Home cooks who slice carrots, cucumbers and potatoes for a family several times a week want even slices quickly, without a knife near their fingers. They need an electric food grater: a mains motor base with a removable slicing attachment, fed from above by hand, that empties into the cook's own bowl. It stands on a smooth worktop among spills and is stored in a cupboard. The attachment must come off and apart for washing without tools.

The maker builds small kitchen appliances, 50,000 of this one a year. Assembly is by hand with small presses, so nothing may need shimming or selective fitting. Surfaces that food touches must meet EC 1935/2004.

| Target or limit | Value |
|---|---|
| Factory cost, aim | 45 euros |
| Length x width x height, without cord | at most 400 x 170 x 370 mm |
| Mass | at most 5 kg |
| Supply | 230 V, 50 Hz, CEE 7/7 plug, at most 500 W |
| Torque that hard roots put on the cutter | 10 N m |
| Run at full load | 5 minutes |
| Vegetable that fits whole | 35 mm across |
| Feed opening to cutter (IEC 60335-2-14) | at least 100 mm |
| Time to slice one full load | at most 10 s |
| Slice thickness | 1.5 to 3 mm |
| Hand force on the food without tipping | 50 N |
| Bowl that fits under the outlet | 110 mm high |
| Hand force to lock or free the attachment | at most 30 N |

---

**What the vegetables and the bowl ask for**

Food comes from above and slices leave above a 110 mm bowl, so the cutter sits high and ahead of the base. I put its axis 170 mm above the worktop. The outlet's rim has a radius of 46.5 mm, which leaves 123.5 mm for the bowl.

I size the drive for 12 N m, a fifth above the brief. At the smallest edge radius under the chute, 29 mm, that is 12 / 0.029 = 414 N of cutting force, and at the largest, 38 mm, 316 N. The other main load is the hand: 50 N on a chute 50 mm ahead of the front feet.

**Options weighed**

| Choice | Taken | Alternative | Why it loses |
|---|---|---|---|
| Cutter | tapered drum on a level axis | flat disc | on a level axis a disc stands upright and must be fed from the side |
| Base | stops behind the bowl | runs on under the outlet | a 17 mm high deck leaves 106 mm, too little for the bowl |
| Motor | fast universal motor | four-pole induction motor | about 5 kg for this power, the whole mass limit |
| Motor position | in line with the cutter | upright, with a right-angle gear | saves length that the 400 mm limit doesn't demand, and adds a lossy mesh |
| Gearing | three planetary stages | two planetary stages | 9:1 each needs a 144 mm ring on an 18 mm sun, 2.4 times the 60 mm taken |
| | | three spur pairs | the last mesh carries 12 / 0.039 = 308 N on one gear, and each pair steps 48 mm sideways |
| Lock | turning ring with a lever | bayonet turned by the attachment | the chute would have to swing through the turn |

**From 15,000 rpm to a cutting speed**

Each stage has an 18-tooth sun, 21-tooth planets and a fixed 60-tooth ring, module 1. It reduces 1 + 60/18 = 4.33, so three give 81:1 and 184 rpm. At 12 N m that is 232 W, or 58% of a 400 W motor's input. That efficiency must be proved.

Three planets share the load. In the last stage each mesh carries 12 / 4.33 / (3 x 0.009) = 103 N. That is 13 N per millimetre on the ring's 8 mm face. Whether moulded glass-filled nylon bears it when warm, with uneven sharing and over its life, must still be worked out from the tooth root stress. The cost aim speaks for nylon: 150,000 internal gears a year need no tooth cutting.

The first planets spin at 9,900 rpm on 5 mm pins, a sliding speed of 2.6 m/s. Plain lined bushes stand about 2 m/s, so these planets get needle bearings, and they are acetal for quiet. Later planets are hardened steel on plain bushes.

**Keeping the motor cool and the juice out**

Up to 400 - 193 = 207 W becomes heat, if the drive only just manages 10 N m. A two-piece duct clamped round the stator makes the fan draw its air along the windings and blow it out at the back. A cut-out in the winding guards against overuse.

The output shaft runs in two 6201 bearings behind a 20 x 28 x 7 lip seal. It is hardened stainless 420, because juice reaches its front end. The air inlet lies in the bottom, right under the power board; only a spill test can show that the board stays dry.

**A coupling meant to break first**

An acetal spindle joins shaft and drum through 18 pointed splines. Its tapered end finds the splines from any angle. At its hollow neck it twists off at about 2π/3 x (7.0³ - 4.1³) x 57 MPa = 33 N m, an estimate to be tested. The gears are meant to bear 35 N m, which is too close to that estimate to prove that the spindle goes first: the gears' breaking torque must be worked out, and the neck thinned if it is too near. The control is to stop the motor earlier, at about 18 N m, but this cut-off isn't in the model yet. Pinching the spindle's two arms frees the drum for washing.

**Slicing without reaching the fingers**

The drum is 0.8 mm stainless 304 with four raised, ground lips 2 mm above its skin. At 184 rpm it can take 4 x 2 x 184 / 60 = 24.5 mm of food a second. Slices fall inside and leave along the 12 degree taper.

The chute is about 44 x 40 mm inside at the drum. Its rim stands 108 mm above the highest edge beneath it. The pusher stops on the rim with 2 mm left to the edges.

**Locking on with one hand**

Three lugs on the attachment's neck slide into slots that take the cutting torque. One lug is wider, so the chute can only stand upright. A 32 degree swing of the lever brings a ring in front of the lugs. Its 5 degree ramps draw the attachment home, and a sprung ball holds the lever at both ends.

**Standing still under the hand**

On a rough worktop suction feet don't hold, so weight alone must do. With the front feet 70 mm behind the chute's axis it would hold an estimated 60 N there, but only 60 x 70 / 98 = 43 N at the cap's front edge. The base and its front feet therefore reach 20 mm further forward. With 39 N of weight that holds (60 x 70 + 39 x 20) / (98 - 20) = 64 N at the edge and about 100 N on the axis, and costs the bowl 20 mm of room at its back. On a smooth worktop two rear suction feet of 18 N add 36 x 243 / 50 = 175 N on the axis. The aluminium body helps here: plastic shells would be cheaper, but the weight holds the machine down. The body and the drive are earthed.

**Pieces, materials and processes at 50,000 a year**

| Pieces | Material | Process and what it asks |
|---|---|---|
| Body, nose | aluminium A380 | die-cast, food-grade powder coat; 2.5 mm walls, draft, bare earth seats |
| Socket, gear case, motor plate | aluminium A380 | die-cast; bearing and seal seats bored in one chucking |
| Collar, lock ring, lever | zinc | die-cast and plated; room for the plating |
| Bottom cover; bezel; control face | ABS; PC-ABS; PC, all V0 | moulded; even walls |
| Air guide and cover | PA6-GF30 V0 | moulded as open half shells |
| Ring gears; first planets | PA6-GF30; acetal | moulded; even rims |
| Pinion; sun gears, later planets | 42CrMo4; 16MnCr5 | headed and hobbed, the latter case-hardened |
| Carriers; planet pins | C45; 100Cr6 | blanked and reamed; headed, hardened and ground |
| Output shaft | stainless 420 | headed, hardened, journals ground |
| Drum | stainless 304 | drawn, pierced, lips ground, blackened |
| Drum hub, drum ring, spindle | acetal | moulded, the hub through the drum's base |
| Slicer housing; pusher and cap | ABS; PP | moulded; separate cores for cone, chute and neck |
| Gasket; thrust washer; detent spring | foam; stainless 301; stainless 304 | die-cut; blanked; coiled |
| Two circuit boards | FR4 | etched and soldered |

Motor, bearings, bushes, seal, circlips, screws, feet, cord and plug are bought.

**Order of assembly**

1. Build the lock on the socket.
2. Press the bearings on the shaft, then seal and shaft into the gear case.
3. Clamp the nose between gear case and socket.
4. Stack the gears from behind with grease, then add the motor on its plate and the air guide.
5. Slide this head into the column. Four tongues carry it while screws go in through the rear wall; plug those holes.
6. Fit cord, earth and control unit, wire up, and close the bottom.
7. Assemble the slicer and lock it on.

A foam gasket squeezed from 2 to 1.3 mm takes up scatter between nose and column, and 0.4 mm of end play is meant to do so in the gear stack. Nothing is shimmed.

**Check against the brief**

| Target | Verdict |
|---|---|
| Cost | not costed; moulded rings, headed gear blanks and a catalogue motor serve it |
| Size | met: 354 x 150 x 330 mm |
| Mass | met: about 4 kg |
| Supply | met: 230 V, CEE 7/7, 400 W |
| 10 N m | to be tested; needs 48% efficiency from plug to drum |
| 5 minute run | to be tested |
| 35 mm vegetable | met: about 39 mm at the narrowest |
| 100 mm to cutter | met: 108 mm |
| 10 s a load | to be tested; 108 / 24.5 = 4.4 s without slip |
| Slice | 2 mm nominal; to be tested under load |
| 50 N without tipping | to be tested; about 176 N at the cap's front edge with the suction feet holding, and 64 N without them |
| 110 mm bowl | met: 123.5 mm |
| Lock force | to be tested; estimated 23 N at the tightest fit |
| Food contact | to be tested on the chosen grades |
| No shimming | none planned; the tolerances of ring gears, washer, case and plate must be added up against the 0.4 mm of end play |
| Off and apart without tools | met: lever, then the spindle's two arms |

Weak spots that stay open:

- With the full 12 N m on one lip, that lip may spring out by about 0.6 mm. The edges have 1 mm to the housing, and 0.5 mm on the side that the food pushes the drum to. The load pushes the drum away from the wall it cuts against, but this needs a test. If a lip touches, it must be made stiffer or get more room.
- A broken spindle stops the machine until the user fits a spare. None is in the model, and the maker has yet to say whether one comes in the box.

design.py (build123d, millimetres) builds the pieces and their assembly, and ends with product, the parts list, where each made piece names the folder of its shop programs. Its other words: bodies: what moves as one, the first standing still; joins: how the copies of a body hold; joints: a tree, each at 0 in the pose drawn; after: joints that move first; stops: copies that meet at the end of a range; couples: gears, screws, belts and cables; followers: pushed along until they touch; springs: their two ends; cables: drawn only; order: each copy with the way it comes from, and how far; show: about six seconds of the product at work; comes_out: pulls right out; planet: wheels on a carrier; pushed: stays until it is moved on; yearly: how many are made in a year; spec: the ratings, loads, sizes and flows of such a product. Part 1 of 2:

FILE: design.py
"""Electric food grater: a motor base with a three-stage planetary drive and a lock-on drum slicer."""
from math import acos, cos, degrees, hypot, pi, radians, sin, sqrt, tan

from build123d import *


# Body: base and column are one casting
WALL = 2.5
BASE_FRONT, BASE_BACK, BASE_W, BASE_R = -149, 128, 150, 12
BASE_LOW, BASE_TOP = 5, 17
COLUMN_FRONT, COLUMN_BACK, COLUMN_W, COLUMN_TOP, COLUMN_R, FLARE = -8.5, 107.5, 113, 225.5, 6, 7
LEAN_FRONT, LEAN_BACK, LEAN_SIDE = 1, 3, 2
AXIS_Z = 170
DRIVE_HOLE = 95
VENT_L, VENT_W, VENT_PITCH = 28, 3, 6
ACCESS_D, SPOT = 10, 0.5  # plugged holes behind the mounting screws, and the depth of seats in the rear wall
CORD_Y, CORD_Z, CORD_D, EARTH_HOLE = 25, 45, 6.8, 4.6
COVER_T = 2
COVER_SCREWS = [(x, y) for x in (-130, 0, 110) for y in (-68, 68)]
FOOT_X, FOOT_Y, SUCKER_X, SUCKER_Y, SUCKER_D, SUCKER_HOLE = -133, 52, 110, 48, 26, 6.2  # suction feet at the rear hold against the pusher
FEET, SUCKERS = ([(x, -y), (x, y)] for x, y in ((FOOT_X, FOOT_Y), (SUCKER_X, SUCKER_Y)))
POWER_X, POWER_Z, POWER_L, POWER_W, BOARD_T = 52, 16, 100, 90, 1.6
POWER_HOLE_D, POWER_HOLES = 3.8, [(x, y) for x in (-45, 45) for y in (-40, 40)]
MAINS_AT, FIELD_AT, BRUSHES_AT, HEADER_PITCH = (26.08, 36), (-11.92, 36), (-19.4, 12), 7.92  # first pins of the JST VH headers
LINK_AT, CONTROL_LINK_AT = (0, -40), (0, -22)  # middles of the JST PH headers
VOLTS, WATTS = 230, 400

# Control face; heights are measured out from the column's side
PANEL_X, PANEL_Z, PANEL_HOLE = 53, 157, 80
BEZEL_D, BEZEL_RIM_D, BEZEL_H, FACE_D, FACE_T = 101, 92, 6, 87, 2
CONTROL_D, CONTROL_FLAT, SNAP_W, SNAP_PLAY, BOARD_PLAY = 66, 31, 10, 0.3, 0.25
KEY_ANGLES, KEY_R, LAMP_R = (45, 135, 225, 315), 16, 27

# Coaxial pieces have z forward along the drive's axis, x toward the control side and y up
NOSE_FRONT, NOSE_GAP = 106, 1.3
GASKET_T, GASKET_W, GASKET_INSET = 2, 4, 0.3
NOSE_TIP = (52, 47.5, 45.5, 51)  # above the axis, below it, half widths at top and bottom
NOSE_ROOT = (54, 52, 50.5, 56.5)
SOCKET_R, SOCKET_FACE = 39, 114
COLLAR_R, COLLAR_FRONT, COLLAR_BORE = 37.5, 135, 50.5
WINDOW_MID, WINDOW_HALF, WINDOW_Z, WINDOW_W = 42, 42, 121.5, 10
LOCK_TURN, LEVER_R, LEVER_W, TAB_R = 32, 44.5, 12.5, 58
LEVER_HALF = WINDOW_HALF - LOCK_TURN / 2
LEVER_MID = WINDOW_MID - LOCK_TURN / 2
LOCK_Z, LOCK_T, LOCK_R, GATE_FLAT = 128.5, 3.4, 26.3, 0.4
RAMP_L, RAMP_ANGLES, RAMP_R = 4.5, (5, 25), 23.6  # a steep ramp catches each lug 2.3 out, and a flat one draws it home
LOCK_SCREW_R, COLLAR_SCREWS = 30.5, (127, 240, 351)
SOCKET_SCREW_R, SOCKET_SCREWS = 29, (40, 160, 280)
BALL_D, BALL_ANGLE, DIMPLE_D = 4, 303, 3.2
BALL_Z = LOCK_Z + DIMPLE_D / 2 - BALL_D / sqrt(2)
SPRING_D, SPRING_WIRE, SPRING_L, SPRING_FREE, SPRING_COILS = 4, 0.6, 9.5, 12.5, 7
SPRING_Z = BALL_Z - sqrt((BALL_D / 2) ** 2 - (SPRING_D / 2 - SPRING_WIRE) ** 2) - SPRING_L
NECK_R, NECK_END, LUG_R, LUG_FLARE = 18, 111, 22.3, 0.35
LUG_Z = LOCK_Z - 0.1  # room for the plating of ring and collar, so that the lever reaches its detent
LUGS = ((90, 12), (210, 9), (330, 9))  # angle and width: the wide lug lets the chute stand only upright

# Slicer
FLANGE_R, CONE_START, CONE_R, CONE_ANGLE, SLICER_WALL = 30, 142, 28, 12, 2.3
RIM_R, RIM_START, MOUTH, GUSSET_L = 46.5, 213.5, 225.5, 17
CHUTE_Z, CHUTE_H, BAND_H = 183, 146.5, 5.5
CHUTE_TOP, CHUTE_FOOT = (54, 54), (47, 41.5)  # along the axis and across it
PUSHER_PLAY, PUSHER_GAP, SHOULDER_T, CAP_H, CAP_CROWN = 0.5, 2, 2.5, 9.5, 1.5
RIB_W, RIB_L, RIB_X = 3, 40, 26  # turned the wrong way, the pusher lands on this rib before it can wedge or reach the drum
JOURNAL_D, JOURNAL_END, FLOOR_Z, RUNNING_PLAY = 21, 121.2, 138, 0.2
RIM_PLAY = 0.5  # a side, round the drum ring: more than both mouldings scatter, and half of the edges' play
DRUM_Z, DRUM_T, BRIM_Z, BRIM_R, NOTCH_D = 140, 0.8, 218.2, 42, 3
BASE_HOLE, STUDS, STUD_D, STUD_R = 22, 12, 5, 15.5  # the hub is moulded through these holes in the drum's base
DISC_R, BOSS_Z, BOSS_BORE, BAND_W = 19, 150, 13.6, 6.5
BLADES, SLICE, BLADE_PLAY, BLADE_START, BLADE_END = 4, 2, 1, 160, 205
BEAD_R, LIP_ANGLE, RELIEF_ANGLE, SLOT_W, SLOT_RAKE = 7, 20, 3, 8, 12
SPLINES, SPLINE_R, SPLINE_L, SPLINE_PLAY = 18, (8.3, 7), 11, 0.2
SPINDLE_END, SPINDLE_BORE, ARM_W, ARM_END, BARB = 102, 8.2, 6.4, 162, 0.6

# Gearbox: each stage reduces 1 + RING / SUN, 81 : 1 in all
MODULE, SUN, PLANET, RING, FACE, BACKLASH = 1, 18, 21, 60, 9, 0.15
ORBIT = MODULE * (SUN + PLANET) / 2
PIN_D, PIN_L, CARRIER_D, CARRIER_T, END_PLAY, STACK_PLAY, HEX, HEX_PLAY = 5, 13, 56, 4, 0.25, 0.4, 10, 0.15
BUSH_D, BUSH_L, RUNNING_D = 7, 5, 4.98  # a wrapped bush takes an H7 bore and an f7 shaft
NEEDLE_D, NEEDLE_L, NEEDLE_SEAT = 9, 9, 8.9  # HK0509
RING_R, MOULDED_FACE, KEY_W, KEY_H = 35, 8, 6, 2.3
MOTOR_Z, PLATE_T, THRUST_Z, THRUST_T, PINION_W = 11, 4, 29.5, 1, 14
STAGE = FACE + CARRIER_T + 2 * END_PLAY
STAGES = [THRUST_Z + THRUST_T + k * STAGE for k in range(3)]
GEARS_END = STAGES[-1] + STAGE
CASE_BACK, CASE_FRONT = MOTOR_Z + PLATE_T, NOSE_FRONT - WALL
CASE_SCREW_R, MOUNT_R, PLATE_R, PLATE_TAB, EAR_H = 43, 57, 47.3, 48, 9
SHAFT_D, HEAD_D, HEAD_END, COUPLING_DEEP = 12, 20, 116, 15
BEARING_Z, BEARING_D, BEARING_W = 76, 32, 10  # two 6201
CLIP_GROOVE, SHAFT_GROOVE = 33.7, 11.5  # to DIN 472 and DIN 471
SHOULDER_Z = BEARING_Z + 2 * BEARING_W
SEAL_Z, SEAL_D, SEAL_W, HUB_END = 107, 28, 7, 109
LIP_LEAD = 0.6  # the shaft's tapered end opens the seal's lip from behind
MOTOR_SHAFT, MOTOR_FLAT, FLAT_L, MOTOR_TIP, MOTOR_HOLES = 8, 7, 14, 28, (51, 12)  # 7025 universal motor
STATOR_D, STATOR_W, STATOR_L, STATOR_Z = 70, 60, 25, -23
GUIDE_R, GUIDE_T, GUIDE_FRONT, GUIDE_SLIT, EYE_R, EYE_Z = 37.5, 1.8, -6, 0.4, 22, -80.6
GUIDE_SCREW_Y, GUIDE_SCREW_Z, GUIDE_EAR = 42.3, -45, 2
LEAD, SEAT_LEAD = 0.3, 1.5  # lead-ins of the press fits: their width, and their length at bearing and seal seats
TIGHT, SHAFT_TIGHT, BORE_TIGHT = 0.03, 0.01, 0.02  # interference of press fits, and of the bearings' k6 and N7 seats
DIAGONALS = (45, 135, 225, 315)
UP, DOWN = (Align.CENTER, Align.CENTER, Align.MIN), (Align.CENTER, Align.CENTER, Align.MAX)


def slope(angle):
    return tan(radians(angle))


def polar(r, angle, z=0):
    return Vector(r * cos(radians(angle)), r * sin(radians(angle)), z)


def level(z):
    return Plane.XY.offset(z)


def section(*points):
    """A face to revolve about z, through corners (r, z) or (r, z, rounding)."""
    face = Face(Wire.make_polygon([(p[0], 0, p[1]) for p in points]))
    for r, z, rounding in (p for p in points if len(p) == 3):
        face = face.fillet_2d(rounding, [face.vertices().sort_by_distance((r, 0, z))[0]])
    return face


def sector(r0, r1, a0, a1):
    arcs = [Edge.make_three_point_arc(*(polar(r, a) for a in (a0, (a0 + a1) / 2, a1))) for r in (r0, r1)]
    return Face(Wire([arcs[1], Edge.make_line(arcs[1] @ 1, arcs[0] @ 1), arcs[0], Edge.make_line(arcs[0] @ 0, arcs[1] @ 0)]))


def teeth(count, thinner, addendum=1, dedendum=1.25):
    """The outline of 20 degree involute teeth, one of them on +x."""
    pitch = MODULE * count / 2
    base, tip, root = pitch * cos(radians(20)), pitch + addendum * MODULE, pitch - dedendum * MODULE
    involute = lambda r: tan(acos(base / r)) - acos(base / r)
    half = lambda r: degrees((pi * MODULE / 2 - thinner) / (2 * pitch) + involute(pitch) - involute(max(r, base)))
    flank = [(root, -half(root)), (pitch - 0.2, -half(pitch - 0.2)), (tip, -half(tip))]
    tooth = [*flank, (tip, 0), *((r, -a) for r, a in flank[::-1]), (root, 180 / count)]
    points = [polar(r, a + k * 360 / count) for k in range(count) for r, a in tooth]
    return Face(Wire([Edge.make_three_point_arc(*(points + points)[k:k + 3]) for k in range(0, len(points), 2)]))


def spline_corners(z, grow):
    return [polar(SPLINE_R[k % 2] * (1 + grow / SPLINE_R[0]), k * 180 / SPLINES, z) for k in range(2 * SPLINES)]


def splines(*stations):
    """The coupling's pointed teeth, through heights and how much larger they are at each."""
    return Solid.make_loft([Wire.make_polygon(spline_corners(*station)) for station in stations], ruled=True)


def column_at(z):
    """Front, back and half width of the column at a height."""
    down = COLUMN_TOP - z
    return COLUMN_FRONT - down * slope(LEAN_FRONT), COLUMN_BACK + down * slope(LEAN_BACK), COLUMN_W / 2 + down * slope(LEAN_SIDE)


def rear_seat(y, z):
    """An upright seat in the leaning rear wall."""
    return Plane((column_at(z)[1] - SPOT, y, z), x_dir=(0, 1, 0), z_dir=(1, 0, 0)).location


def cone_r(z, inset=0):
    return CONE_R - inset + (z - CONE_START) * slope(CONE_ANGLE)


DRIVE = Plane((0, 0, AXIS_Z), x_dir=(0, -1, 0), z_dir=(-1, 0, 0))
PANEL = Plane((PANEL_X, -column_at(PANEL_Z)[2], PANEL_Z), x_dir=(1, 0, 0), z_dir=(0, -1, slope(LEAN_SIDE)))
CORD = rear_seat(CORD_Y, CORD_Z)
ACCESS = [rear_seat(p.X, AXIS_Z + p.Y) for p in (polar(MOUNT_R, a) for a in DIAGONALS)]
EARTH = Plane((column_at(CORD_Z)[1] - WALL, 0, CORD_Z), x_dir=(-slope(LEAN_BACK), 0, 1), z_dir=(-1, 0, -slope(LEAN_BACK))).location
FRONT_WALL = Plane((0, 0, -column_at(AXIS_Z)[0]), x_dir=(1, 0, 0), z_dir=(0, slope(LEAN_FRONT), 1))  # as the coaxial pieces see it
NOSE_RIM = FRONT_WALL.offset(NOSE_GAP)
EDGE_INSET = SLICER_WALL + BLADE_PLAY
DRUM_INSET = EDGE_INSET + SLICE / cos(radians(CONE_ANGLE))


def body_form(inset):
    """The outside of the body, or with an inset the room in it."""
    with BuildPart() as form:
        for z in (BASE_TOP - inset, COLUMN_TOP - inset):
            front, back, half = column_at(z)
            with BuildSketch(level(z)), Locations(((front + back) / 2, 0)):
                Rectangle(back - front - 2 * inset, 2 * (half - inset))
        loft(ruled=True)
        fillet(form.edges().sort_by(SortBy.LENGTH)[-4:], COLUMN_R - inset)
        with BuildSketch(level(BASE_LOW)), Locations(((BASE_FRONT + BASE_BACK) / 2, 0)):
            RectangleRounded(BASE_BACK - BASE_FRONT - 2 * inset, BASE_W - 2 * inset, BASE_R - inset)
        extrude(amount=BASE_TOP - inset - BASE_LOW, taper=3 if inset else 1.5)
        deck = form.faces().filter_by(Plane.XY).sort_by(Axis.Z)[1]
        rounds = deck.outer_wire().edges() + form.edges().group_by(Axis.Z)[-1]
        fillet(deck.inner_wires()[0].edges(), FLARE)
        fillet(rounds, 1.2)
    return form.part


def make_body():
    with BuildPart() as body:
        add(body_form(0))
        add(body_form(WALL), mode=Mode.SUBTRACT)
        seat = BASE_LOW + COVER_T
        with BuildSketch(level(seat)):  # screw bosses and ribs under the base
            with Locations(*[(x, y * 1.02) for x, y in COVER_SCREWS]):
                SlotOverall(9.8, 7, rotation=90)
            with Locations((BASE_FRONT + 1.5, -FOOT_Y), (BASE_FRONT + 1.5, FOOT_Y)):
                Rectangle(128, 1.8, align=(Align.MIN, Align.CENTER))
        extrude(amount=BASE_TOP - 1 - seat, taper=-2)
        with Locations(*[(x, y, seat) for x, y in COVER_SCREWS]):
            Cone(1.6, 1.45, 8.2, align=UP, mode=Mode.SUBTRACT)
        with Locations(DRIVE):
            Cone(DRIVE_HOLE / 2 - 0.5, DRIVE_HOLE / 2 + 0.3, CASE_BACK, align=UP, mode=Mode.SUBTRACT)
            with PolarLocations(MOUNT_R, 4, 45):
                Cone(2, 2.8, CASE_BACK, align=UP, mode=Mode.SUBTRACT)
        with BuildSketch(Plane.XZ.offset(COLUMN_W / 2 - 5)), Locations((PANEL_X, PANEL_Z)):
            Circle(PANEL_HOLE / 2)
            with Locations((0, -PANEL_HOLE / 2)):
                Rectangle(4.4, 4.4)  # keys the bezel
        extrude(amount=12, mode=Mode.SUBTRACT)
        with BuildSketch(Plane.YZ.offset(COLUMN_BACK - 5)), Locations((0, AXIS_Z)):  # air outlet
            with GridLocations(VENT_L + 4, VENT_PITCH, 2, 8):
                SlotOverall(VENT_L, VENT_W)
        extrude(amount=12, mode=Mode.SUBTRACT)
        with BuildSketch(CORD):  # hole and seat of a 12 x 10.8 strain relief bushing
            Circle(6)
            Rectangle(12, 10.8, mode=Mode.INTERSECT)
        extrude(amount=-5, mode=Mode.SUBTRACT)
        with Locations(CORD, *ACCESS):
            Cone(8.5, 9, 2, align=UP, mode=Mode.SUBTRACT)
        with Locations(*ACCESS):
            Cone(ACCESS_D / 2, ACCESS_D / 2 + 0.06, 3, align=DOWN, mode=Mode.SUBTRACT)
        with Locations(rear_seat(0, CORD_Z)):
            Cone(EARTH_HOLE / 2 - 0.1, EARTH_HOLE / 2 + 0.1, 3 * WALL, mode=Mode.SUBTRACT)
    return body.part


def guide_half(lean, ear, hole):
    """Half of a duct that is clamped round the stator and ends at the outlet vents: the fan draws all its air along the motor, through an eye."""
    rear, face = WALL + 1 - column_at(AXIS_Z)[1], Plane.YZ.offset(GUIDE_SLIT / 2)
    stack, length = MOTOR_Z + STATOR_Z - STATOR_L / 2, -2 * rear
    with BuildPart() as guide:
        with BuildSketch(face):
            Polygon((-50, GUIDE_FRONT), (-50, rear - 50 * slope(lean)), (50, rear + 50 * slope(lean)), (50, GUIDE_FRONT), align=None)
        extrude(amount=GUIDE_R + 5, taper=0.6)
        Cylinder(GUIDE_R + GUIDE_T, length + 10, mode=Mode.INTERSECT)
        with BuildSketch(face), Locations((0, GUIDE_SCREW_Z)):
            RectangleRounded(2 * GUIDE_SCREW_Y + 6.4, 6.4, 1.8)
        extrude(amount=ear, taper=1)
        Cylinder(GUIDE_R, length + 10, mode=Mode.SUBTRACT)
        with BuildSketch(face), Locations((-GUIDE_SCREW_Y, GUIDE_SCREW_Z), (GUIDE_SCREW_Y, GUIDE_SCREW_Z)):
            Circle(hole / 2)
        extrude(amount=ear, mode=Mode.SUBTRACT)
        with BuildPart():
            with BuildSketch(face), Locations((0, EYE_Z)):
                Rectangle(2 * (GUIDE_R + GUIDE_T), 1.5)
            extrude(amount=GUIDE_R + GUIDE_T, taper=-0.6)
            Cylinder(GUIDE_R + GUIDE_T / 2, length, mode=Mode.INTERSECT)
            Cylinder(EYE_R, length, mode=Mode.SUBTRACT)
        with BuildSketch(Plane.YZ.offset(STATOR_W / 2 - 2)), Locations((0, stack)), GridLocations(sqrt(STATOR_D ** 2 - STATOR_W ** 2), 0, 2, 1):
            Rectangle(1.5, STATOR_L + 8)  # ribs, notched for the stator's corners
        extrude(amount=6, taper=-1)
        with BuildSketch(level(stack)):
            Circle(STATOR_D / 2 - TIGHT)
            Rectangle(STATOR_W - 2 * TIGHT, STATOR_D, mode=Mode.INTERSECT)
        extrude(amount=STATOR_L / 2 + 0.15, both=True, mode=Mode.SUBTRACT)
    return guide.part


def make_air_guide():
    return guide_half(LEAN_BACK, 8, 2.4)


def make_air_guide_cover():
    return guide_half(-LEAN_BACK, GUIDE_EAR, 3.3)


def nose_corners(sizes, inset):
    above, below, top, bottom = (size - inset for size in sizes)
    return [(bottom, -below), (top, above), (-top, above), (-bottom, -below)]


def nose_form(inset):
    with BuildPart() as form:
        for z, sizes in ((-COLUMN_FRONT, NOSE_ROOT), (NOSE_FRONT - inset, NOSE_TIP)):
            with BuildSketch(level(z)):
                Polygon(*nose_corners(sizes, inset), align=None)
        loft(ruled=True)
        fillet(form.edges().group_by(Axis.Z)[-1].sort_by(Axis.Y)[1:3], COLUMN_R - inset)
        fillet([e for e in form.edges() if abs(e.center().Y) > 40 and e.center().Z > 20], 1.5)
    return form.part


def make_nose():
    with BuildPart() as nose:
        add(nose_form(0))
        add(nose_form(WALL), mode=Mode.SUBTRACT)
        split(bisect_by=NOSE_RIM)
        with BuildSketch(level(CASE_FRONT)):  # cored holes that widen toward the socket
            Circle(NECK_R + 0.4)
            with Locations(*[polar(SOCKET_SCREW_R, a) for a in SOCKET_SCREWS]):
                Circle(2.3)
        extrude(amount=WALL, taper=-3, mode=Mode.SUBTRACT)
    return nose.part


def make_nose_gasket():
    """Closed-cell foam at its free thickness: it keeps spills out of the column and takes up the castings' scatter."""
    with BuildPart() as gasket:
        with BuildSketch() as outline:
            Polygon(*nose_corners(NOSE_ROOT, GASKET_INSET), align=None)
            Polygon(*nose_corners(NOSE_ROOT, GASKET_INSET + GASKET_W), align=None, mode=Mode.SUBTRACT)
            fillet(outline.vertices(), 1.5)
        extrude(amount=GASKET_T)
    return gasket.part


def make_bottom_cover():
    with BuildPart() as cover:
        inset = WALL + 0.5
        with BuildSketch(), Locations(((BASE_FRONT + BASE_BACK) / 2, 0)):
            RectangleRounded(BASE_BACK - BASE_FRONT - 2 * inset, BASE_W - 2 * inset, BASE_R - inset)
        extrude(amount=COVER_T, taper=2)
        with BuildSketch(), Locations(*FEET):
            Circle(11.7)
            Circle(10.2, mode=Mode.SUBTRACT)
        extrude(amount=-0.8)
        with BuildSketch(level(COVER_T)), Locations((SUCKER_X, 0)), GridLocations(12, 0, 2, 1):  # ribs carry the rear feet
            Rectangle(1.5, BASE_W - 4 * inset)
        extrude(amount=6, taper=1)
        with Locations(*[(POWER_X + x, y, COVER_T) for x, y in POWER_HOLES]):
            Cone(3.7, 3.5, POWER_Z - BASE_LOW - COVER_T, align=UP)
            Cone(1.3, 1.4, POWER_Z - BASE_LOW - COVER_T, align=UP, mode=Mode.SUBTRACT)
        with BuildSketch():
            with Locations(*COVER_SCREWS):
                Circle(2.25)
            with Locations(*SUCKERS):
                Circle(SUCKER_HOLE / 2 + 0.1)
            with Locations((POWER_X, 0)), GridLocations(VENT_PITCH, VENT_L + 6, 10, 3):  # air inlet
                SlotOverall(VENT_L, VENT_W, rotation=90)
        extrude(amount=COVER_T, taper=3, mode=Mode.SUBTRACT)
    return cover.part

def make_bezel():
    seat, hole, rim, board = BEZEL_H - FACE_T, PANEL_HOLE / 2 - 0.2, BEZEL_RIM_D / 2, CONTROL_D / 2 + 0.2
    ledge, under = seat - BOARD_T - BOARD_PLAY, seat - 1.8
    with BuildPart() as bezel:
        revolve(section((BEZEL_D / 2, 0), (BEZEL_D / 2 - 0.1, 1.4, 1), (rim + 0.2, 2.8, 0.5), (rim, BEZEL_H, 1), (FACE_D / 2 + 0.15, BEZEL_H),
                        (FACE_D / 2 + 0.1, seat - 0.6), (hole + 1, seat - 0.6), (hole + 0.9, seat), (board + 0.05, seat),
                        (board, ledge), (board - 2.2, ledge), (board - 2.25, ledge - 1.6),
                        (board + 1.8, ledge - 1.6), (board + 1.9, under), (rim - 2, under), (rim - 1.9, 0)), Axis.Z)
        with BuildSketch(level(ledge)):  # keys the board
            Circle(board + 0.5)
            split(bisect_by=Plane.XZ.offset(CONTROL_FLAT + 0.2))
        extrude(amount=seat - ledge)
        tongue = section((hole - 1.5, under), (hole - 1.4, -WALL), (hole - 0.05, -WALL), (hole + 0.05, under))
        for a in DIAGONALS:  # tongues and a key in the column's hole
            revolve(tongue.rotate(Axis.Z, a + 25), Axis.Z, 40)
        with BuildSketch(level(under)), Locations((0, -hole - 0.5)):
            Rectangle(4.1, 2.5)
        extrude(amount=-under - WALL, taper=0.5)
        catch = -WALL - SNAP_PLAY
        window = section((hole, under), (hole + 1.6, under), (hole + 1.7, seat), (hole - 0.05, seat))
        for a in DIAGONALS:  # snap hooks, with windows under the face
            revolve(window.rotate(Axis.Z, a - 8), Axis.Z, 16, mode=Mode.SUBTRACT)
        with BuildPart():
            revolve(section((hole - 1.2, under), (hole - 1.1, catch - 3), (hole - 0.3, catch - 3),
                            (hole + 0.65, catch - 0.5), (hole + 0.65, catch), (hole + 0.1, catch), (hole, under)), Axis.Z)
            with BuildSketch(level(under)), PolarLocations(hole, 4, 45):
                Rectangle(8, SNAP_W)
            extrude(amount=catch - 3 - under, taper=3, mode=Mode.INTERSECT)
    return bezel.part

def make_control_face():
    with BuildPart() as face:
        Cone(FACE_D / 2, FACE_D / 2 - 0.1, FACE_T, align=UP)
        fillet(face.edges().sort_by(Axis.Z)[-1], 0.5)
    return face.part


def make_control_board():  # parts on top; its bare underside, with the touch electrodes, lies against the face
    with BuildPart() as board:
        with BuildSketch():
            Circle(CONTROL_D / 2)
            split(bisect_by=Plane.XZ.offset(CONTROL_FLAT), keep=Keep.BOTTOM)
            with Locations(*[polar(LAMP_R, a) for a in KEY_ANGLES]):
                Circle(1.05, mode=Mode.SUBTRACT)
        extrude(amount=BOARD_T)
    return board.part


def make_power_board():
    with BuildPart() as board:
        with BuildSketch():
            RectangleRounded(POWER_L, POWER_W, 3)
            with Locations(*POWER_HOLES):
                Circle(POWER_HOLE_D / 2, mode=Mode.SUBTRACT)
        extrude(amount=BOARD_T)
    return board.part


def make_socket():
    floor, top, bore = SOCKET_FACE - WALL, LOCK_Z - 0.2, NECK_R + 0.2
    with BuildPart() as socket:
        revolve(section((SOCKET_R, NOSE_FRONT), (SOCKET_R - 0.7, SOCKET_FACE, 0.5), (bore + 3.4, SOCKET_FACE, 1), (bore + 2.9, top), (bore, top), (bore, NOSE_FRONT),
                        (bore + 3, NOSE_FRONT), (bore + 3.3, floor, 1), (SOCKET_R - 3, floor, 1), (SOCKET_R - WALL, NOSE_FRONT)), Axis.Z)
        with BuildSketch(level(SOCKET_FACE)):  # walls of the lug slots, and the detent's boss
            for a, w in LUGS:
                with Locations(Rot(0, 0, a) * Pos(LUG_R - 0.5, 0)):
                    RectangleRounded(7, w + 6, 2.5)
            with Locations(polar(LOCK_SCREW_R, BALL_ANGLE)):
                Circle(4)
        extrude(amount=top - SOCKET_FACE, taper=2)
        with Locations(*[polar(SOCKET_SCREW_R, a, NOSE_FRONT) for a in SOCKET_SCREWS]):
            Cone(4, 4.3, floor - NOSE_FRONT, align=UP)
            Cylinder(2, SOCKET_FACE - NOSE_FRONT, align=UP, mode=Mode.SUBTRACT)
        with BuildSketch(level(SOCKET_FACE + 0.5)):
            for a, w in LUGS:
                with Locations(Rot(0, 0, a) * Pos(LUG_R - 4.8, 0)):
                    RectangleRounded(10, w + 0.3, 0.8)
        extrude(amount=top - SOCKET_FACE, taper=-1.5, mode=Mode.SUBTRACT)
        revolve(section((0, NOSE_FRONT), (bore + 0.15, NOSE_FRONT), (bore, HUB_END + 1), (bore + 0.45, top), (0, top)), Axis.Z, mode=Mode.SUBTRACT)
        with Locations(*[polar(LOCK_SCREW_R, a, floor) for a in COLLAR_SCREWS]):
            Cone(1.65, 1.75, WALL, align=UP, mode=Mode.SUBTRACT)
        pocket = SPRING_D / 2 + 0.1
        with Locations(Location(polar(LOCK_SCREW_R, BALL_ANGLE, top))):
            CounterSinkHole(pocket, pocket + 0.2, top - SPRING_Z + 0.06)
        with Locations(polar(LOCK_SCREW_R, BALL_ANGLE, SPRING_Z - 0.06)):
            Cone(0, pocket, pocket * slope(31), align=DOWN, mode=Mode.SUBTRACT)
    return socket.part


def make_collar():
    """Its window is centred on +x."""
    inside, bore = LOCK_Z + LOCK_T, COLLAR_BORE / 2
    with BuildPart() as collar:
        revolve(section((COLLAR_R + 0.5, SOCKET_FACE), (COLLAR_R, COLLAR_FRONT, 1.2), (bore + 0.1, COLLAR_FRONT), (bore, inside),
                        (COLLAR_R - 2.3, inside, 0.6), (COLLAR_R - 1.8, SOCKET_FACE)), Axis.Z)
        with Locations(*[polar(LOCK_SCREW_R, a - WINDOW_MID, SOCKET_FACE) for a in COLLAR_SCREWS]):
            Cone(2.9, 3.2, inside - SOCKET_FACE, align=UP)
            Cone(1.3, 1.15, 9, align=UP, mode=Mode.SUBTRACT)
        with BuildSketch(level(WINDOW_Z - WINDOW_W / 2)):
            add(sector(COLLAR_R - 3, COLLAR_R + 2, -WINDOW_HALF, WINDOW_HALF))
        extrude(amount=WINDOW_W, mode=Mode.SUBTRACT)
    return collar.part


def lock_ramps():
    """What the ramps take out of the lock ring; each runs out at its lug's leading edge when the lever is down."""
    flat, steep = (RAMP_L * slope(a) for a in RAMP_ANGLES)
    with BuildPart() as ramps:
        for a, w in LUGS:
            with BuildSketch(Plane.YZ.rotated((0, 0, a))), Locations((w / 2 + LUG_FLARE, LOCK_Z)):
                Polygon((0, 0), (-RAMP_L, flat), (-2 * RAMP_L, flat + steep), (-3 * RAMP_L, flat + steep), (-3 * RAMP_L, 0), align=None)
            extrude(amount=RAMP_R + 1)
        Cylinder(RAMP_R, COLLAR_FRONT, align=UP, mode=Mode.INTERSECT)
    return ramps.part


def make_lock_ring():
    front, outer, tongue = LOCK_Z + LOCK_T, COLLAR_R - 2.7, WINDOW_Z + 1.25
    with BuildPart() as ring:
        with BuildSketch(level(LOCK_Z)):
            Circle(LOCK_R)
            split(bisect_by=Plane.YZ.offset(GATE_FLAT - LOCK_R))  # a flat for the gate
            add(sector(LOCK_R - 1, outer, 0, 2 * WINDOW_HALF + 2))
            add(sector(LOCK_R - 1, outer, BALL_ANGLE - LOCK_TURN - 7, BALL_ANGLE + 7))
        extrude(amount=LOCK_T, taper=2)
        with Locations((0, 0, front)):  # runs in the collar's bore
            Cone(COLLAR_BORE / 2 - 0.15, COLLAR_BORE / 2 - 0.25, COLLAR_FRONT - 0.3 - front, align=UP)
        revolve(section((0, LOCK_Z), (NECK_R + 0.7, LOCK_Z), (NECK_R + 0.9, front + 0.8),
                        (LUG_R + 0.6, front + 0.8), (LUG_R + 0.75, COLLAR_FRONT), (0, COLLAR_FRONT)), Axis.Z, mode=Mode.SUBTRACT)
        with BuildSketch(level(LOCK_Z)):  # the skirt closes the collar's window
            add(sector(outer - 2.3, outer, 0, 2 * WINDOW_HALF + 2))
            with Locations(Rot(0, 0, LEVER_MID) * Pos(outer, 0)):
                Rectangle(10, 9.2, mode=Mode.SUBTRACT)
        extrude(amount=SOCKET_FACE + 1.5 - LOCK_Z, taper=1.2)
        with BuildSketch(level(LOCK_Z)), Locations(Rot(0, 0, LEVER_MID) * Pos(LOCK_SCREW_R + 0.4, 0)):  # the lever's boss
            RectangleRounded(7, 11, 2)
        extrude(amount=tongue - LOCK_Z, taper=1.2)
        with Locations(polar(LOCK_SCREW_R, LEVER_MID, tongue)):
            Cone(1.3, 1.15, front - tongue, align=UP, mode=Mode.SUBTRACT)
        for a, w in LUGS:  # gaps for the lugs
            with BuildSketch(level(LOCK_Z)), Locations(Rot(0, 0, a - LOCK_TURN)):
                Rectangle(LOCK_R, w + 2.4, align=(Align.MIN, Align.CENTER))
                Circle(RAMP_R + 0.1, mode=Mode.INTERSECT)
            extrude(amount=COLLAR_FRONT - LOCK_Z, taper=-2, mode=Mode.SUBTRACT)
        add(lock_ramps(), mode=Mode.SUBTRACT)
        with Locations(*[polar(LOCK_SCREW_R, a, LOCK_Z) for a in (BALL_ANGLE, BALL_ANGLE - LOCK_TURN)]):
            Cone(DIMPLE_D / 2, 0, DIMPLE_D / 2, align=UP, mode=Mode.SUBTRACT)
    return ring.part


def make_lock_lever():
    """Centred on +x, with its web on z = 0."""
    shoe, pad = COLLAR_R - 2.5, LEVER_R - 3
    with BuildPart() as lever:
        with BuildSketch() as grip:
            add(sector(pad, LEVER_R, -LEVER_HALF - 2, LEVER_HALF))
            with Locations(Rot(0, 0, -LEVER_HALF - 2) * Pos(pad - 1, 0)):
                Rectangle(TAB_R - pad + 1, 4, align=(Align.MIN, Align.MAX))
            Circle(pad, mode=Mode.SUBTRACT)
            fillet(grip.vertices().sort_by_distance(polar(LEVER_R, -LEVER_HALF - 2))[0], 3)
            fillet(grip.vertices().sort_by_distance(polar(TAB_R, -LEVER_HALF - 4))[:2], 1.2)
            fillet(grip.vertices().sort_by_distance(polar(LEVER_R, LEVER_HALF))[0], 1.5)
            fillet([v for v in grip.vertices() if hypot(v.X, v.Y) < pad + 0.1], 1)
        extrude(amount=LEVER_W / 2)
        draft(lever.faces().filter_by(Plane.XY, reverse=True), Plane.XY, 1.5)
        fillet(lever.faces().sort_by(Axis.Z)[-1].edges(), 0.6)
        with BuildSketch():
            add(sector(shoe, pad + 1, -LEVER_HALF, LEVER_HALF))
        extrude(amount=WINDOW_W / 2 - 0.4, taper=1.5)
        with BuildSketch(level(1.25)):
            add(sector(pad - 2.4, pad - 0.4, 3 - LEVER_HALF, LEVER_HALF - 3))
        extrude(amount=4, taper=-3, mode=Mode.SUBTRACT)
        with BuildSketch():  # the tongue that is screwed to the lock ring
            with Locations((LOCK_SCREW_R + 1.5, 0)):
                RectangleRounded(10, 9, 1)
            with Locations((LOCK_SCREW_R, 0)):
                Circle(1.6, mode=Mode.SUBTRACT)
        extrude(amount=1.25)
        mirror(about=Plane.XY)
    return lever.part


def make_detent_spring():
    with BuildPart() as spring:
        Cylinder(SPRING_D / 2, SPRING_L, align=UP)
        Cylinder(SPRING_D / 2 - SPRING_WIRE, SPRING_L, align=UP, mode=Mode.SUBTRACT)
    return spring.part


def make_gear_case(machined=True):
    floor, step, hub = CASE_FRONT - 3, GEARS_END + STACK_PLAY, GEARS_END + 1
    seat, seal = (BEARING_D - BORE_TIGHT) / 2, SEAL_D / 2
    with BuildPart() as case:
        revolve(section((RING_R + 3.9, CASE_BACK), (RING_R + 2, CASE_FRONT, 1), (NECK_R + 0.1, CASE_FRONT), (NECK_R - 0.05, HUB_END), (11, HUB_END), (11.1, SEAL_Z),
                        (seal - 0.7, SEAL_Z), (seal - 0.3, SHOULDER_Z - 0.4), (seat - 0.9, SHOULDER_Z - 0.4), (seat - 0.3, hub), (seat + 3.3, hub),
                        (seat + 4, floor, 1.5), (RING_R - 1.4, floor, 0.8), (RING_R - 0.3, CASE_BACK)), Axis.Z)
        with BuildSketch(level(CASE_BACK)), PolarLocations(RING_R + 3.5, 4):
            RectangleRounded(6, KEY_W + 8, 2.5)
        extrude(amount=step + 3 - CASE_BACK, taper=1)
        with BuildSketch(level(step)), PolarLocations(RING_R - 0.5, 4):  # slots for the ring gears' keys
            RectangleRounded(2 * KEY_H + 1.4, KEY_W + 0.3, 0.8)
        extrude(amount=CASE_BACK - step, taper=-0.8, mode=Mode.SUBTRACT)
        with BuildSketch(level(CASE_BACK)), PolarLocations(CASE_SCREW_R - 1.2, 4, 45):
            RectangleRounded(11.4, 9, 3)
        extrude(amount=EAR_H, taper=2)
        with BuildSketch(level(floor)), PolarLocations(RING_R - 8, 3, SOCKET_SCREWS[0] + 60):
            Rectangle(17, 3)
        extrude(amount=-18, taper=2)
        with Locations(*[polar(SOCKET_SCREW_R, a, floor) for a in SOCKET_SCREWS]):
            Cone(2.2, 2.35, 3, align=UP, mode=Mode.SUBTRACT)
        if machined:
            revolve(section((0, CASE_BACK), (RING_R + 0.05, CASE_BACK), (RING_R + 0.05, step), (0, step)), Axis.Z, mode=Mode.SUBTRACT)
            revolve(section((0, hub), (seat + LEAD, hub), (seat, hub + SEAT_LEAD), (seat, BEARING_Z - 1.3), (CLIP_GROOVE / 2, BEARING_Z - 1.3), (CLIP_GROOVE / 2, BEARING_Z),
                            (seat, BEARING_Z), (seat, SHOULDER_Z), (seal + LEAD, SHOULDER_Z), (seal, SHOULDER_Z + SEAT_LEAD), (seal, SEAL_Z), (0, SEAL_Z)), Axis.Z, mode=Mode.SUBTRACT)
            with Locations((0, 0, CASE_BACK)), PolarLocations(CASE_SCREW_R, 4, 45):
                Cylinder(2, EAR_H, align=UP, mode=Mode.SUBTRACT)
    return case.part


def make_motor_plate():
    with BuildPart() as plate:
        with BuildSketch(level(MOTOR_Z)) as outline:
            Circle(PLATE_R)
            for a in DIAGONALS[:2]:
                SlotCenterToCenter(2 * MOUNT_R, 13, rotation=a)
            fillet([v for v in outline.vertices() if abs(hypot(v.X, v.Y) - PLATE_R) < 0.01 and abs(v.Y) > 1], 3)
            with Locations((6 - PLATE_TAB, 0)):  # a flat for the gate
                RectangleRounded(12, 18, 3)
        extrude(amount=PLATE_T, taper=3)
        tongue = section((PLATE_R, MOTOR_Z), (PLATE_R - 2.6, MOTOR_Z), (PLATE_R - 2.4, MOTOR_Z - 4.5), (PLATE_R - 0.9, MOTOR_Z - 4.5), (PLATE_R - 0.1, MOTOR_Z - 3))
        for a in DIAGONALS:  # tongues centre the drive in the column's hole, and carry it while it is screwed on
            revolve(tongue.rotate(Axis.Z, a + 20), Axis.Z, 50)
        revolve(section((RING_R - 0.05, CASE_BACK), (RING_R - 0.35, THRUST_Z), (RING_R - 2.4, THRUST_Z), (RING_R - 3.1, CASE_BACK)), Axis.Z)
        with BuildPart():  # feet that follow the lean of the column's wall
            with Locations((0, 0, MOTOR_Z - 3)), PolarLocations(MOUNT_R, 4, 45):
                Cone(4.3, 4.5, 3, align=UP)
            split(bisect_by=FRONT_WALL)
        with Locations((0, 0, CASE_BACK)), PolarLocations(MOUNT_R, 4, 45):
            Cone(4.3, 4.2, 3, align=UP)
        with Locations((0, 0, MOTOR_Z)):
            with PolarLocations(MOUNT_R, 4, 45):
                Hole(2)
            with PolarLocations(CASE_SCREW_R, 4, 45):
                Cone(2.25, 2.45, PLATE_T, align=UP, mode=Mode.SUBTRACT)
            with GridLocations(*MOTOR_HOLES, 2, 2):
                Cone(2.2, 2.4, PLATE_T, align=UP, mode=Mode.SUBTRACT)
            Cone(MOTOR_SHAFT / 2 + 0.5, MOTOR_SHAFT / 2 + 0.7, PLATE_T, align=UP, mode=Mode.SUBTRACT)
    return plate.part


def make_thrust_washer():
    with BuildPart() as washer:
        Cylinder(RING_R - 0.2, THRUST_T, align=UP)
        Cylinder(MODULE * SUN / 2 + 2, THRUST_T, align=UP, mode=Mode.SUBTRACT)
    return washer.part


def make_ring_gear():
    with BuildPart() as ring:
        with BuildSketch():
            Circle(RING_R)
            with PolarLocations(RING_R, 4):
                RectangleRounded(2 * KEY_H, KEY_W, 1)
        extrude(amount=STAGE, taper=0.6)
        with BuildSketch():
            add(teeth(RING, -BACKLASH / 2, 1.25, 0.9))
        extrude(amount=MOULDED_FACE, mode=Mode.SUBTRACT)
        with Locations((0, 0, MOULDED_FACE)):
            Cone(RING_R - 3, RING_R - 2.9, STAGE - MOULDED_FACE, align=UP, mode=Mode.SUBTRACT)
    return ring.part


def make_planet():
    with BuildPart() as planet:
        with BuildSketch():
            add(teeth(PLANET, BACKLASH / 2))
            Circle(BUSH_D / 2, mode=Mode.SUBTRACT)
        extrude(amount=FACE)
        chamfer([e for e in planet.edges() if e.is_closed], LEAD)
    return planet.part


def make_first_planet():  # acetal, for quiet running at the motor's speed
    with BuildPart() as planet:
        with BuildSketch():
            add(teeth(PLANET, BACKLASH))
        extrude(amount=MOULDED_FACE)
        Cylinder(6, NEEDLE_L, align=UP)
        Hole(NEEDLE_SEAT / 2)
        for face, web in ((0, MOULDED_FACE / 2 - 1), (MOULDED_FACE, MOULDED_FACE / 2 + 1)):
            revolve(section((6, face), (6.1, web, 0.4), (7.5, web, 0.4), (7.6, face)), Axis.Z, mode=Mode.SUBTRACT)
    return planet.part


def make_pinion():
    with BuildPart() as pinion:
        with BuildSketch():
            add(teeth(SUN, BACKLASH / 2))
        extrude(amount=PINION_W)
        with BuildSketch():
            Circle((MOTOR_SHAFT - TIGHT) / 2)
            split(bisect_by=Plane.YZ.offset(MOTOR_FLAT - MOTOR_SHAFT / 2), keep=Keep.BOTTOM)
        extrude(amount=PINION_W, mode=Mode.SUBTRACT)
        with Locations(Pos(0, 0, PINION_W), Rot(180, 0, 0)):
            CounterSinkHole(MOTOR_SHAFT / 4, MOTOR_SHAFT / 2 + LEAD, PINION_W, 90)
    return pinion.part


def make_sun_gear():
    with BuildPart() as sun:
        with BuildSketch():
            add(teeth(SUN, BACKLASH / 2))
        extrude(amount=FACE + END_PLAY)
        with BuildSketch():
            RegularPolygon(HEX / 2, 6, major_radius=False)
        extrude(amount=-CARRIER_T)
        with Locations((0, 0, FACE + END_PLAY)):
            CounterSinkHole(BUSH_D / 2, BUSH_D / 2 + LEAD, counter_sink_angle=90)
    return sun.part


def make_carrier():
    with BuildPart() as carrier:
        with BuildSketch():
            Circle(CARRIER_D / 2)
            RegularPolygon((HEX + HEX_PLAY) / 2, 6, major_radius=False, mode=Mode.SUBTRACT)
            with PolarLocations(ORBIT, 3):
                Circle(PIN_D / 2, mode=Mode.SUBTRACT)
        extrude(amount=CARRIER_T)
    return carrier.part


def make_planet_pin():
    run, seat, step = RUNNING_D / 2, (PIN_D + TIGHT) / 2, PIN_L - CARRIER_T
    with BuildPart() as pin:
        revolve(section((0, 0), (run - 0.3, 0), (run, 0.5), (run, step), (seat, step), (seat, PIN_L - 0.5), (seat - 0.3, PIN_L), (0, PIN_L)), Axis.Z)
    return pin.part


def make_output_shaft():
    shaft, head, pilot, stub = (SHAFT_D + SHAFT_TIGHT) / 2, HEAD_D / 2, RUNNING_D / 2, GEARS_END - CARRIER_T
    with BuildPart() as output:
        revolve(section((0, STAGES[1]), (pilot - 0.5, STAGES[1]), (pilot, STAGES[1] + 0.5), (pilot, GEARS_END), (HEX / sqrt(3), GEARS_END), (shaft, GEARS_END + SEAT_LEAD),
                        (shaft, BEARING_Z - 1.1), (SHAFT_GROOVE / 2, BEARING_Z - 1.1), (SHAFT_GROOVE / 2, BEARING_Z), (shaft, BEARING_Z),
                        (shaft, SHOULDER_Z), (shaft + 1.8, SHOULDER_Z), (head, SHOULDER_Z + 4), (head, HEAD_END - SEAT_LEAD), (head - LIP_LEAD, HEAD_END), (0, HEAD_END)), Axis.Z)
        with BuildSketch(level(stub)):
            RegularPolygon(HEX / 2, 6, major_radius=False)
        extrude(amount=CARRIER_T)
        add(splines((HEAD_END - COUPLING_DEEP, SPLINE_PLAY), (HEAD_END, SPLINE_PLAY)), mode=Mode.SUBTRACT)
    return output.part


def chute_section(height, grow, rounding):
    """The chute's outline at a height above the axis."""
    along, across = ((a + (b - a) * height / CHUTE_H) / 2 + grow for a, b in zip(CHUTE_FOOT, CHUTE_TOP))
    end = [(along - across * slope(1), -across), (along, 0), (along - across * slope(1), across)]  # ridged for draft
    face = Face(Wire.make_polygon(end + [(-x, -y) for x, y in end]))
    return face.fillet_2d(rounding, [v for v in face.vertices() if abs(v.Y) > 1])


def chute(low, high, grow, rounding):
    """A length of the chute, upright about z."""
    return Solid.make_loft([chute_section(h, grow, rounding).outer_wire().moved(Pos(0, 0, h)) for h in (low, high)], ruled=True)


UPRIGHT = DRIVE.location.inverse() * Pos(-CHUTE_Z, 0, AXIS_Z)  # the chute's place on the drive's axis


def rim_bridge(inset, back):
    """The rim runs back to the chute."""
    with BuildPart() as bridge:
        with BuildSketch(level(RIM_START + SLICER_WALL)):
            Circle(RIM_R - inset)
            with Locations((0, 20)):
                Rectangle(CHUTE_FOOT[1] + 2 - 2 * inset, RIM_R, align=(Align.CENTER, Align.MIN), mode=Mode.INTERSECT)
        extrude(amount=back - RIM_START - SLICER_WALL, taper=1 if inset else 0)
    return bridge.part


def slicer_room():
    step = RIM_START + SLICER_WALL
    with BuildPart() as room:
        revolve(section((0, FLOOR_Z), (cone_r(CONE_START, SLICER_WALL) - 0.1, FLOOR_Z, 0.8), (cone_r(CONE_START, SLICER_WALL), CONE_START), (cone_r(step, SLICER_WALL), step),
                        (RIM_R - SLICER_WALL - 0.1, step), (RIM_R - SLICER_WALL + 0.1, MOUTH), (0, MOUTH)), Axis.Z)
        add(rim_bridge(SLICER_WALL + 0.1, CHUTE_Z + CHUTE_FOOT[0] / 2 + 1))
    return room.part

def make_slicer_housing():
    back, neck, bore = COLLAR_FRONT - 0.04, NECK_R + 0.3, JOURNAL_D / 2 + RUNNING_PLAY
    with BuildPart() as housing:
        revolve(section((0, NECK_END), (NECK_R - 0.6, NECK_END), (NECK_R, NECK_END + 1.5), (neck, LUG_Z), (neck, back - 0.2),
                        (FLANGE_R, back + 0.2, 0.5), (FLANGE_R, CONE_START - 0.2, 0.5), (CONE_R, CONE_START),
                        (cone_r(RIM_START), RIM_START), (RIM_R, RIM_START + 0.3, 0.5), (RIM_R, MOUTH, 0.8), (0, MOUTH)), Axis.Z)
        add(UPRIGHT * chute(10, CHUTE_H, 0, 5))
        add(UPRIGHT * chute(CHUTE_H - BAND_H, CHUTE_H, 1.5, 6.5))
        add(rim_bridge(0, CHUTE_Z + 20))
        hood, foot = RIB_W / 2 + 0.8 + SLICER_WALL, CHUTE_H - RIB_L - 0.5  # covers the groove for the pusher's rib
        add(UPRIGHT * Pos(RIB_X, 0, 0) * Solid.revolve(section((0, foot - SLICER_WALL), (hood - 0.4, foot - SLICER_WALL, 3), (hood, CHUTE_H), (0, CHUTE_H)), 360, Axis.Z))
        with BuildPart():  # gussets behind the cone
            with BuildSketch(level(CONE_START - 1)):
                with GridLocations(0, FLANGE_R * sin(pi / 4), 1, 3):
                    Rectangle(3 * FLANGE_R, 1.8)
                Rectangle(1.8, 3 * FLANGE_R)
            extrude(amount=GUSSET_L + 1)
            with Locations((0, 0, CONE_START - 1)):
                Cone(FLANGE_R - 0.2, cone_r(CONE_START + GUSSET_L, 0.1), GUSSET_L + 1, align=UP, mode=Mode.INTERSECT)
        with BuildSketch(level(LUG_Z)):
            for a, w in LUGS:
                with Locations(Rot(0, 0, a) * Pos(LUG_R - 3, 0)):
                    RectangleRounded(6, w + 2 * LUG_FLARE, 1)
        extrude(amount=SOCKET_FACE + 1.5 - LUG_Z, taper=1.5)
        with BuildSketch(level(LUG_Z - SLICER_WALL)):  # the lugs are hollow
            for a, w in LUGS:
                with Locations(Rot(0, 0, a) * Pos(LUG_R - 6, 0)):
                    RectangleRounded(7, w - 2 * SLICER_WALL, 1)
        extrude(amount=NECK_END - LUG_Z, taper=-1, mode=Mode.SUBTRACT)
        add(slicer_room(), mode=Mode.SUBTRACT)
        add(UPRIGHT * chute(0, CHUTE_H, -SLICER_WALL, 3), mode=Mode.SUBTRACT)
        with BuildSketch(Plane(UPRIGHT).offset(foot)), Locations((RIB_X - 3, 0)):
            SlotCenterToCenter(6, RIB_W + 0.8)
        extrude(amount=RIB_L + 1, taper=-0.6, mode=Mode.SUBTRACT)
        revolve(section((0, NECK_END), (NECK_R - 2.3, NECK_END), (NECK_R - 2.6, back + 0.5, 0.6), (bore + 2.1, back + 0.5, 0.6), (bore + 1.9, JOURNAL_END),
                        (bore - 0.15, JOURNAL_END), (bore, FLOOR_Z), (0, FLOOR_Z)), Axis.Z, mode=Mode.SUBTRACT)
    return housing.part


def make_pusher():
    """Upright, with z = 0 on the drive's axis."""
    fit, tip = -SLICER_WALL - PUSHER_PLAY, EDGE_INSET - PUSHER_GAP
    axis = UPRIGHT.inverse()
    cone = lambda inset: axis * Solid.make_cone(cone_r(CONE_START, inset), cone_r(MOUTH, inset), MOUTH - CONE_START, level(CONE_START))
    with BuildPart() as pusher:
        add(chute(5, CHUTE_H, fit, 3))
        add(cone(tip), mode=Mode.SUBTRACT)
        with BuildSketch(level(CHUTE_H)):
            add(chute_section(CHUTE_H, 1, 6))
            with Locations((0, CHUTE_TOP[1] / 2 + 1.5), (0, -CHUTE_TOP[1] / 2 - 1.5)):  # a fingernail lifts the cap here
                RectangleRounded(19, 5.4, 1, mode=Mode.SUBTRACT)
        extrude(amount=SHOULDER_T)
        with BuildSketch(level(CHUTE_H)), Locations((RIB_X - 2, 0)):
            SlotCenterToCenter(4.4, RIB_W)
        extrude(amount=-RIB_L, taper=0.6)
        with BuildSketch(level(CHUTE_H + SHOULDER_T)):  # upstand with two barbs for the cap
            add(chute_section(CHUTE_H, -1.5, 3.5))
        extrude(amount=5.5, taper=1)
        with BuildSketch(Plane.XZ) as barbs, Locations((CHUTE_TOP[0] / 2 - 2, CHUTE_H + SHOULDER_T + 3)):
            Polygon((0, 0.15 - 1 / slope(35)), (1, 0.15), (1, 0.5), (0, 2.4), align=None)
            mirror(about=Plane.YZ)
        extrude(amount=6, both=True)
        add(chute(5, CHUTE_H + 10, fit - 1.8, 1.5).cut(cone(tip - 2)), mode=Mode.SUBTRACT)
    return pusher.part


def make_pusher_cap():
    half = CHUTE_TOP[0] / 2 + 1
    crown = (half ** 2 + CAP_CROWN ** 2) / (2 * CAP_CROWN)

    def form(inset):
        with BuildPart() as solid:
            with BuildSketch():
                add(chute_section(CHUTE_H, 1 - inset, 6 - inset))
            extrude(amount=CAP_H + CAP_CROWN + 1, taper=2.5)
            with Locations(Pos(0, 0, CAP_H + CAP_CROWN - crown) * Rot(90, 0, 0)):
                Cylinder(crown - inset, 3 * half, rotation=(0, 0, -90), mode=Mode.INTERSECT)
            fillet(solid.faces().sort_by(Axis.Z)[-1].edges(), 1.5 if not inset else 0.6)
        return solid.part

    with BuildPart() as cap:
        add(form(0))
        add(form(1.8), mode=Mode.SUBTRACT)
        with BuildSketch(Plane.XZ), Locations((half - 1.3, 2.7)):  # ledges under the pusher's barbs
            Polygon((0, 1 / slope(35)), (-1, 0), (-1, -0.4), (0, -2.5), align=None)
            mirror(about=Plane.YZ)
        extrude(amount=6, both=True)
    return cap.part


def make_spindle():
    """Drives the drum both ways, and twists off in a jam before a gear does. Pinching its arms together frees it and the drum for washing."""
    flange, front, hole = JOURNAL_END - RUNNING_PLAY - 3, JOURNAL_END - RUNNING_PLAY, SPINDLE_BORE / 2
    root, catch, arm = front + SPLINE_L, BOSS_Z + RUNNING_PLAY, BOSS_BORE / 2 - RUNNING_PLAY
    with BuildPart() as spindle:
        add(splines((SPINDLE_END, -2.2), (flange - SPLINE_L, -0.2), (flange, 0)))  # its pointed end turns the drum into line
        revolve(section((0, flange), (JOURNAL_D / 2 + 2.1, flange, 0.8), (JOURNAL_D / 2 + 2.2, front), (0, front)), Axis.Z)
        add(splines((front, 0), (root - 1, -0.2), (root + 1, -1.4)))
        with BuildPart():
            revolve(section((0, root - 1), (arm, root - 1), (arm, catch), (BOSS_BORE / 2 + BARB, catch), (BOSS_BORE / 2 + BARB, catch + 0.8),
                            (arm - 0.1, catch + 4.5), (arm - 0.2, ARM_END, 1), (0, ARM_END)), Axis.Z)
            with BuildSketch(level(root - 1)):
                Rectangle(JOURNAL_D, ARM_W)
            extrude(amount=ARM_END - root + 1, taper=0.6, mode=Mode.INTERSECT)
        revolve(section((0, SPINDLE_END), (hole + 0.15, SPINDLE_END), (hole, flange + 0.4, 1), (0, flange + 0.4)), Axis.Z, mode=Mode.SUBTRACT)
        revolve(section((0, front - 0.4), (hole, front - 0.4, 1), (hole + 0.4, ARM_END), (0, ARM_END)), Axis.Z, mode=Mode.SUBTRACT)
    return spindle.part


def base_holes():
    with BuildSketch() as holes:
        Circle(BASE_HOLE / 2)
        with PolarLocations(STUD_R, STUDS):
            Circle(STUD_D / 2)
    return holes.sketch


def make_drum_hub():  # z = 0 on the back of the drum's base
    end, back, front, top = JOURNAL_END + 0.1 - DRUM_Z, FLOOR_Z + RUNNING_PLAY - DRUM_Z, DRUM_T + 1.6, BOSS_Z - DRUM_Z
    journal, bore = JOURNAL_D / 2, BOSS_BORE / 2
    with BuildPart() as hub:
        revolve(section((bore + 0.26, end), (journal - 0.65, end), (journal - 0.15, end + 0.8), (journal, back), (DISC_R, back, 0.5), (DISC_R, front, 1),
                        (bore + 2.3, front, 0.8), (bore + 2.2, top), (bore, top)), Axis.Z)
        add(splines((end, SPLINE_PLAY), (end + SPLINE_L + 1.5, 0)), mode=Mode.SUBTRACT)
        with BuildSketch():
            Circle(DISC_R)
            add(base_holes(), mode=Mode.SUBTRACT)
        extrude(amount=DRUM_T, mode=Mode.SUBTRACT)
    return hub.part


def make_drum_ring():  # z = 0 on the back of the drum's brim
    """The drum's front bearing; it covers the trimmed edge."""
    outside, back = RIM_R - SLICER_WALL - 0.1 - RIM_PLAY, -1.9
    with BuildPart() as ring:
        revolve(section((BRIM_R - 1.5, 0), (BRIM_R - 1.5, back), (outside, back, 0.5), (outside + 0.13, back + BAND_W), (BRIM_R + 0.2, back + BAND_W, 0.6),
                        (BRIM_R - 0.4, DRUM_T + 0.9), (BRIM_R - 0.4, DRUM_T + 0.5), (BRIM_R + 0.1, DRUM_T), (BRIM_R + 0.1, 0)), Axis.Z)
        with BuildSketch():  # keys for the brim's notches
            with PolarLocations(BRIM_R + 0.3, BLADES, SLOT_RAKE + 45):
                Circle(NOTCH_D / 2 - 0.1)
            Circle(outside - 0.5, mode=Mode.INTERSECT)
        extrude(amount=DRUM_T + 0.7)
    return ring.part


BLADE = Rot(0, 0, SLOT_RAKE) * Pos(cone_r(CONE_START, DRUM_INSET), 0, CONE_START) * Rot(0, CONE_ANGLE, 0)  # x out of the drum's skin, y the way it runs, z along it
LIP = polar(BEAD_R - DRUM_T, LIP_ANGLE)  # from a bead's axis to the edge, which lies on its inner skin
EDGE_FROM, EDGE_TO = ((z - CONE_START) / cos(radians(CONE_ANGLE)) for z in (BLADE_START, BLADE_END))
SLOT = [(BLADE * Pos(SLICE, y, z)).position for y, z in ((0.15, EDGE_FROM - 3), (SLOT_W, EDGE_FROM - 3), (SLOT_W, EDGE_TO + 7), (0.15, EDGE_TO + 7))]
BEVEL = BLADE * Pos(SLICE, 0, 0) * Rot(0, 0, -RELIEF_ANGLE)  # x out of the ground face
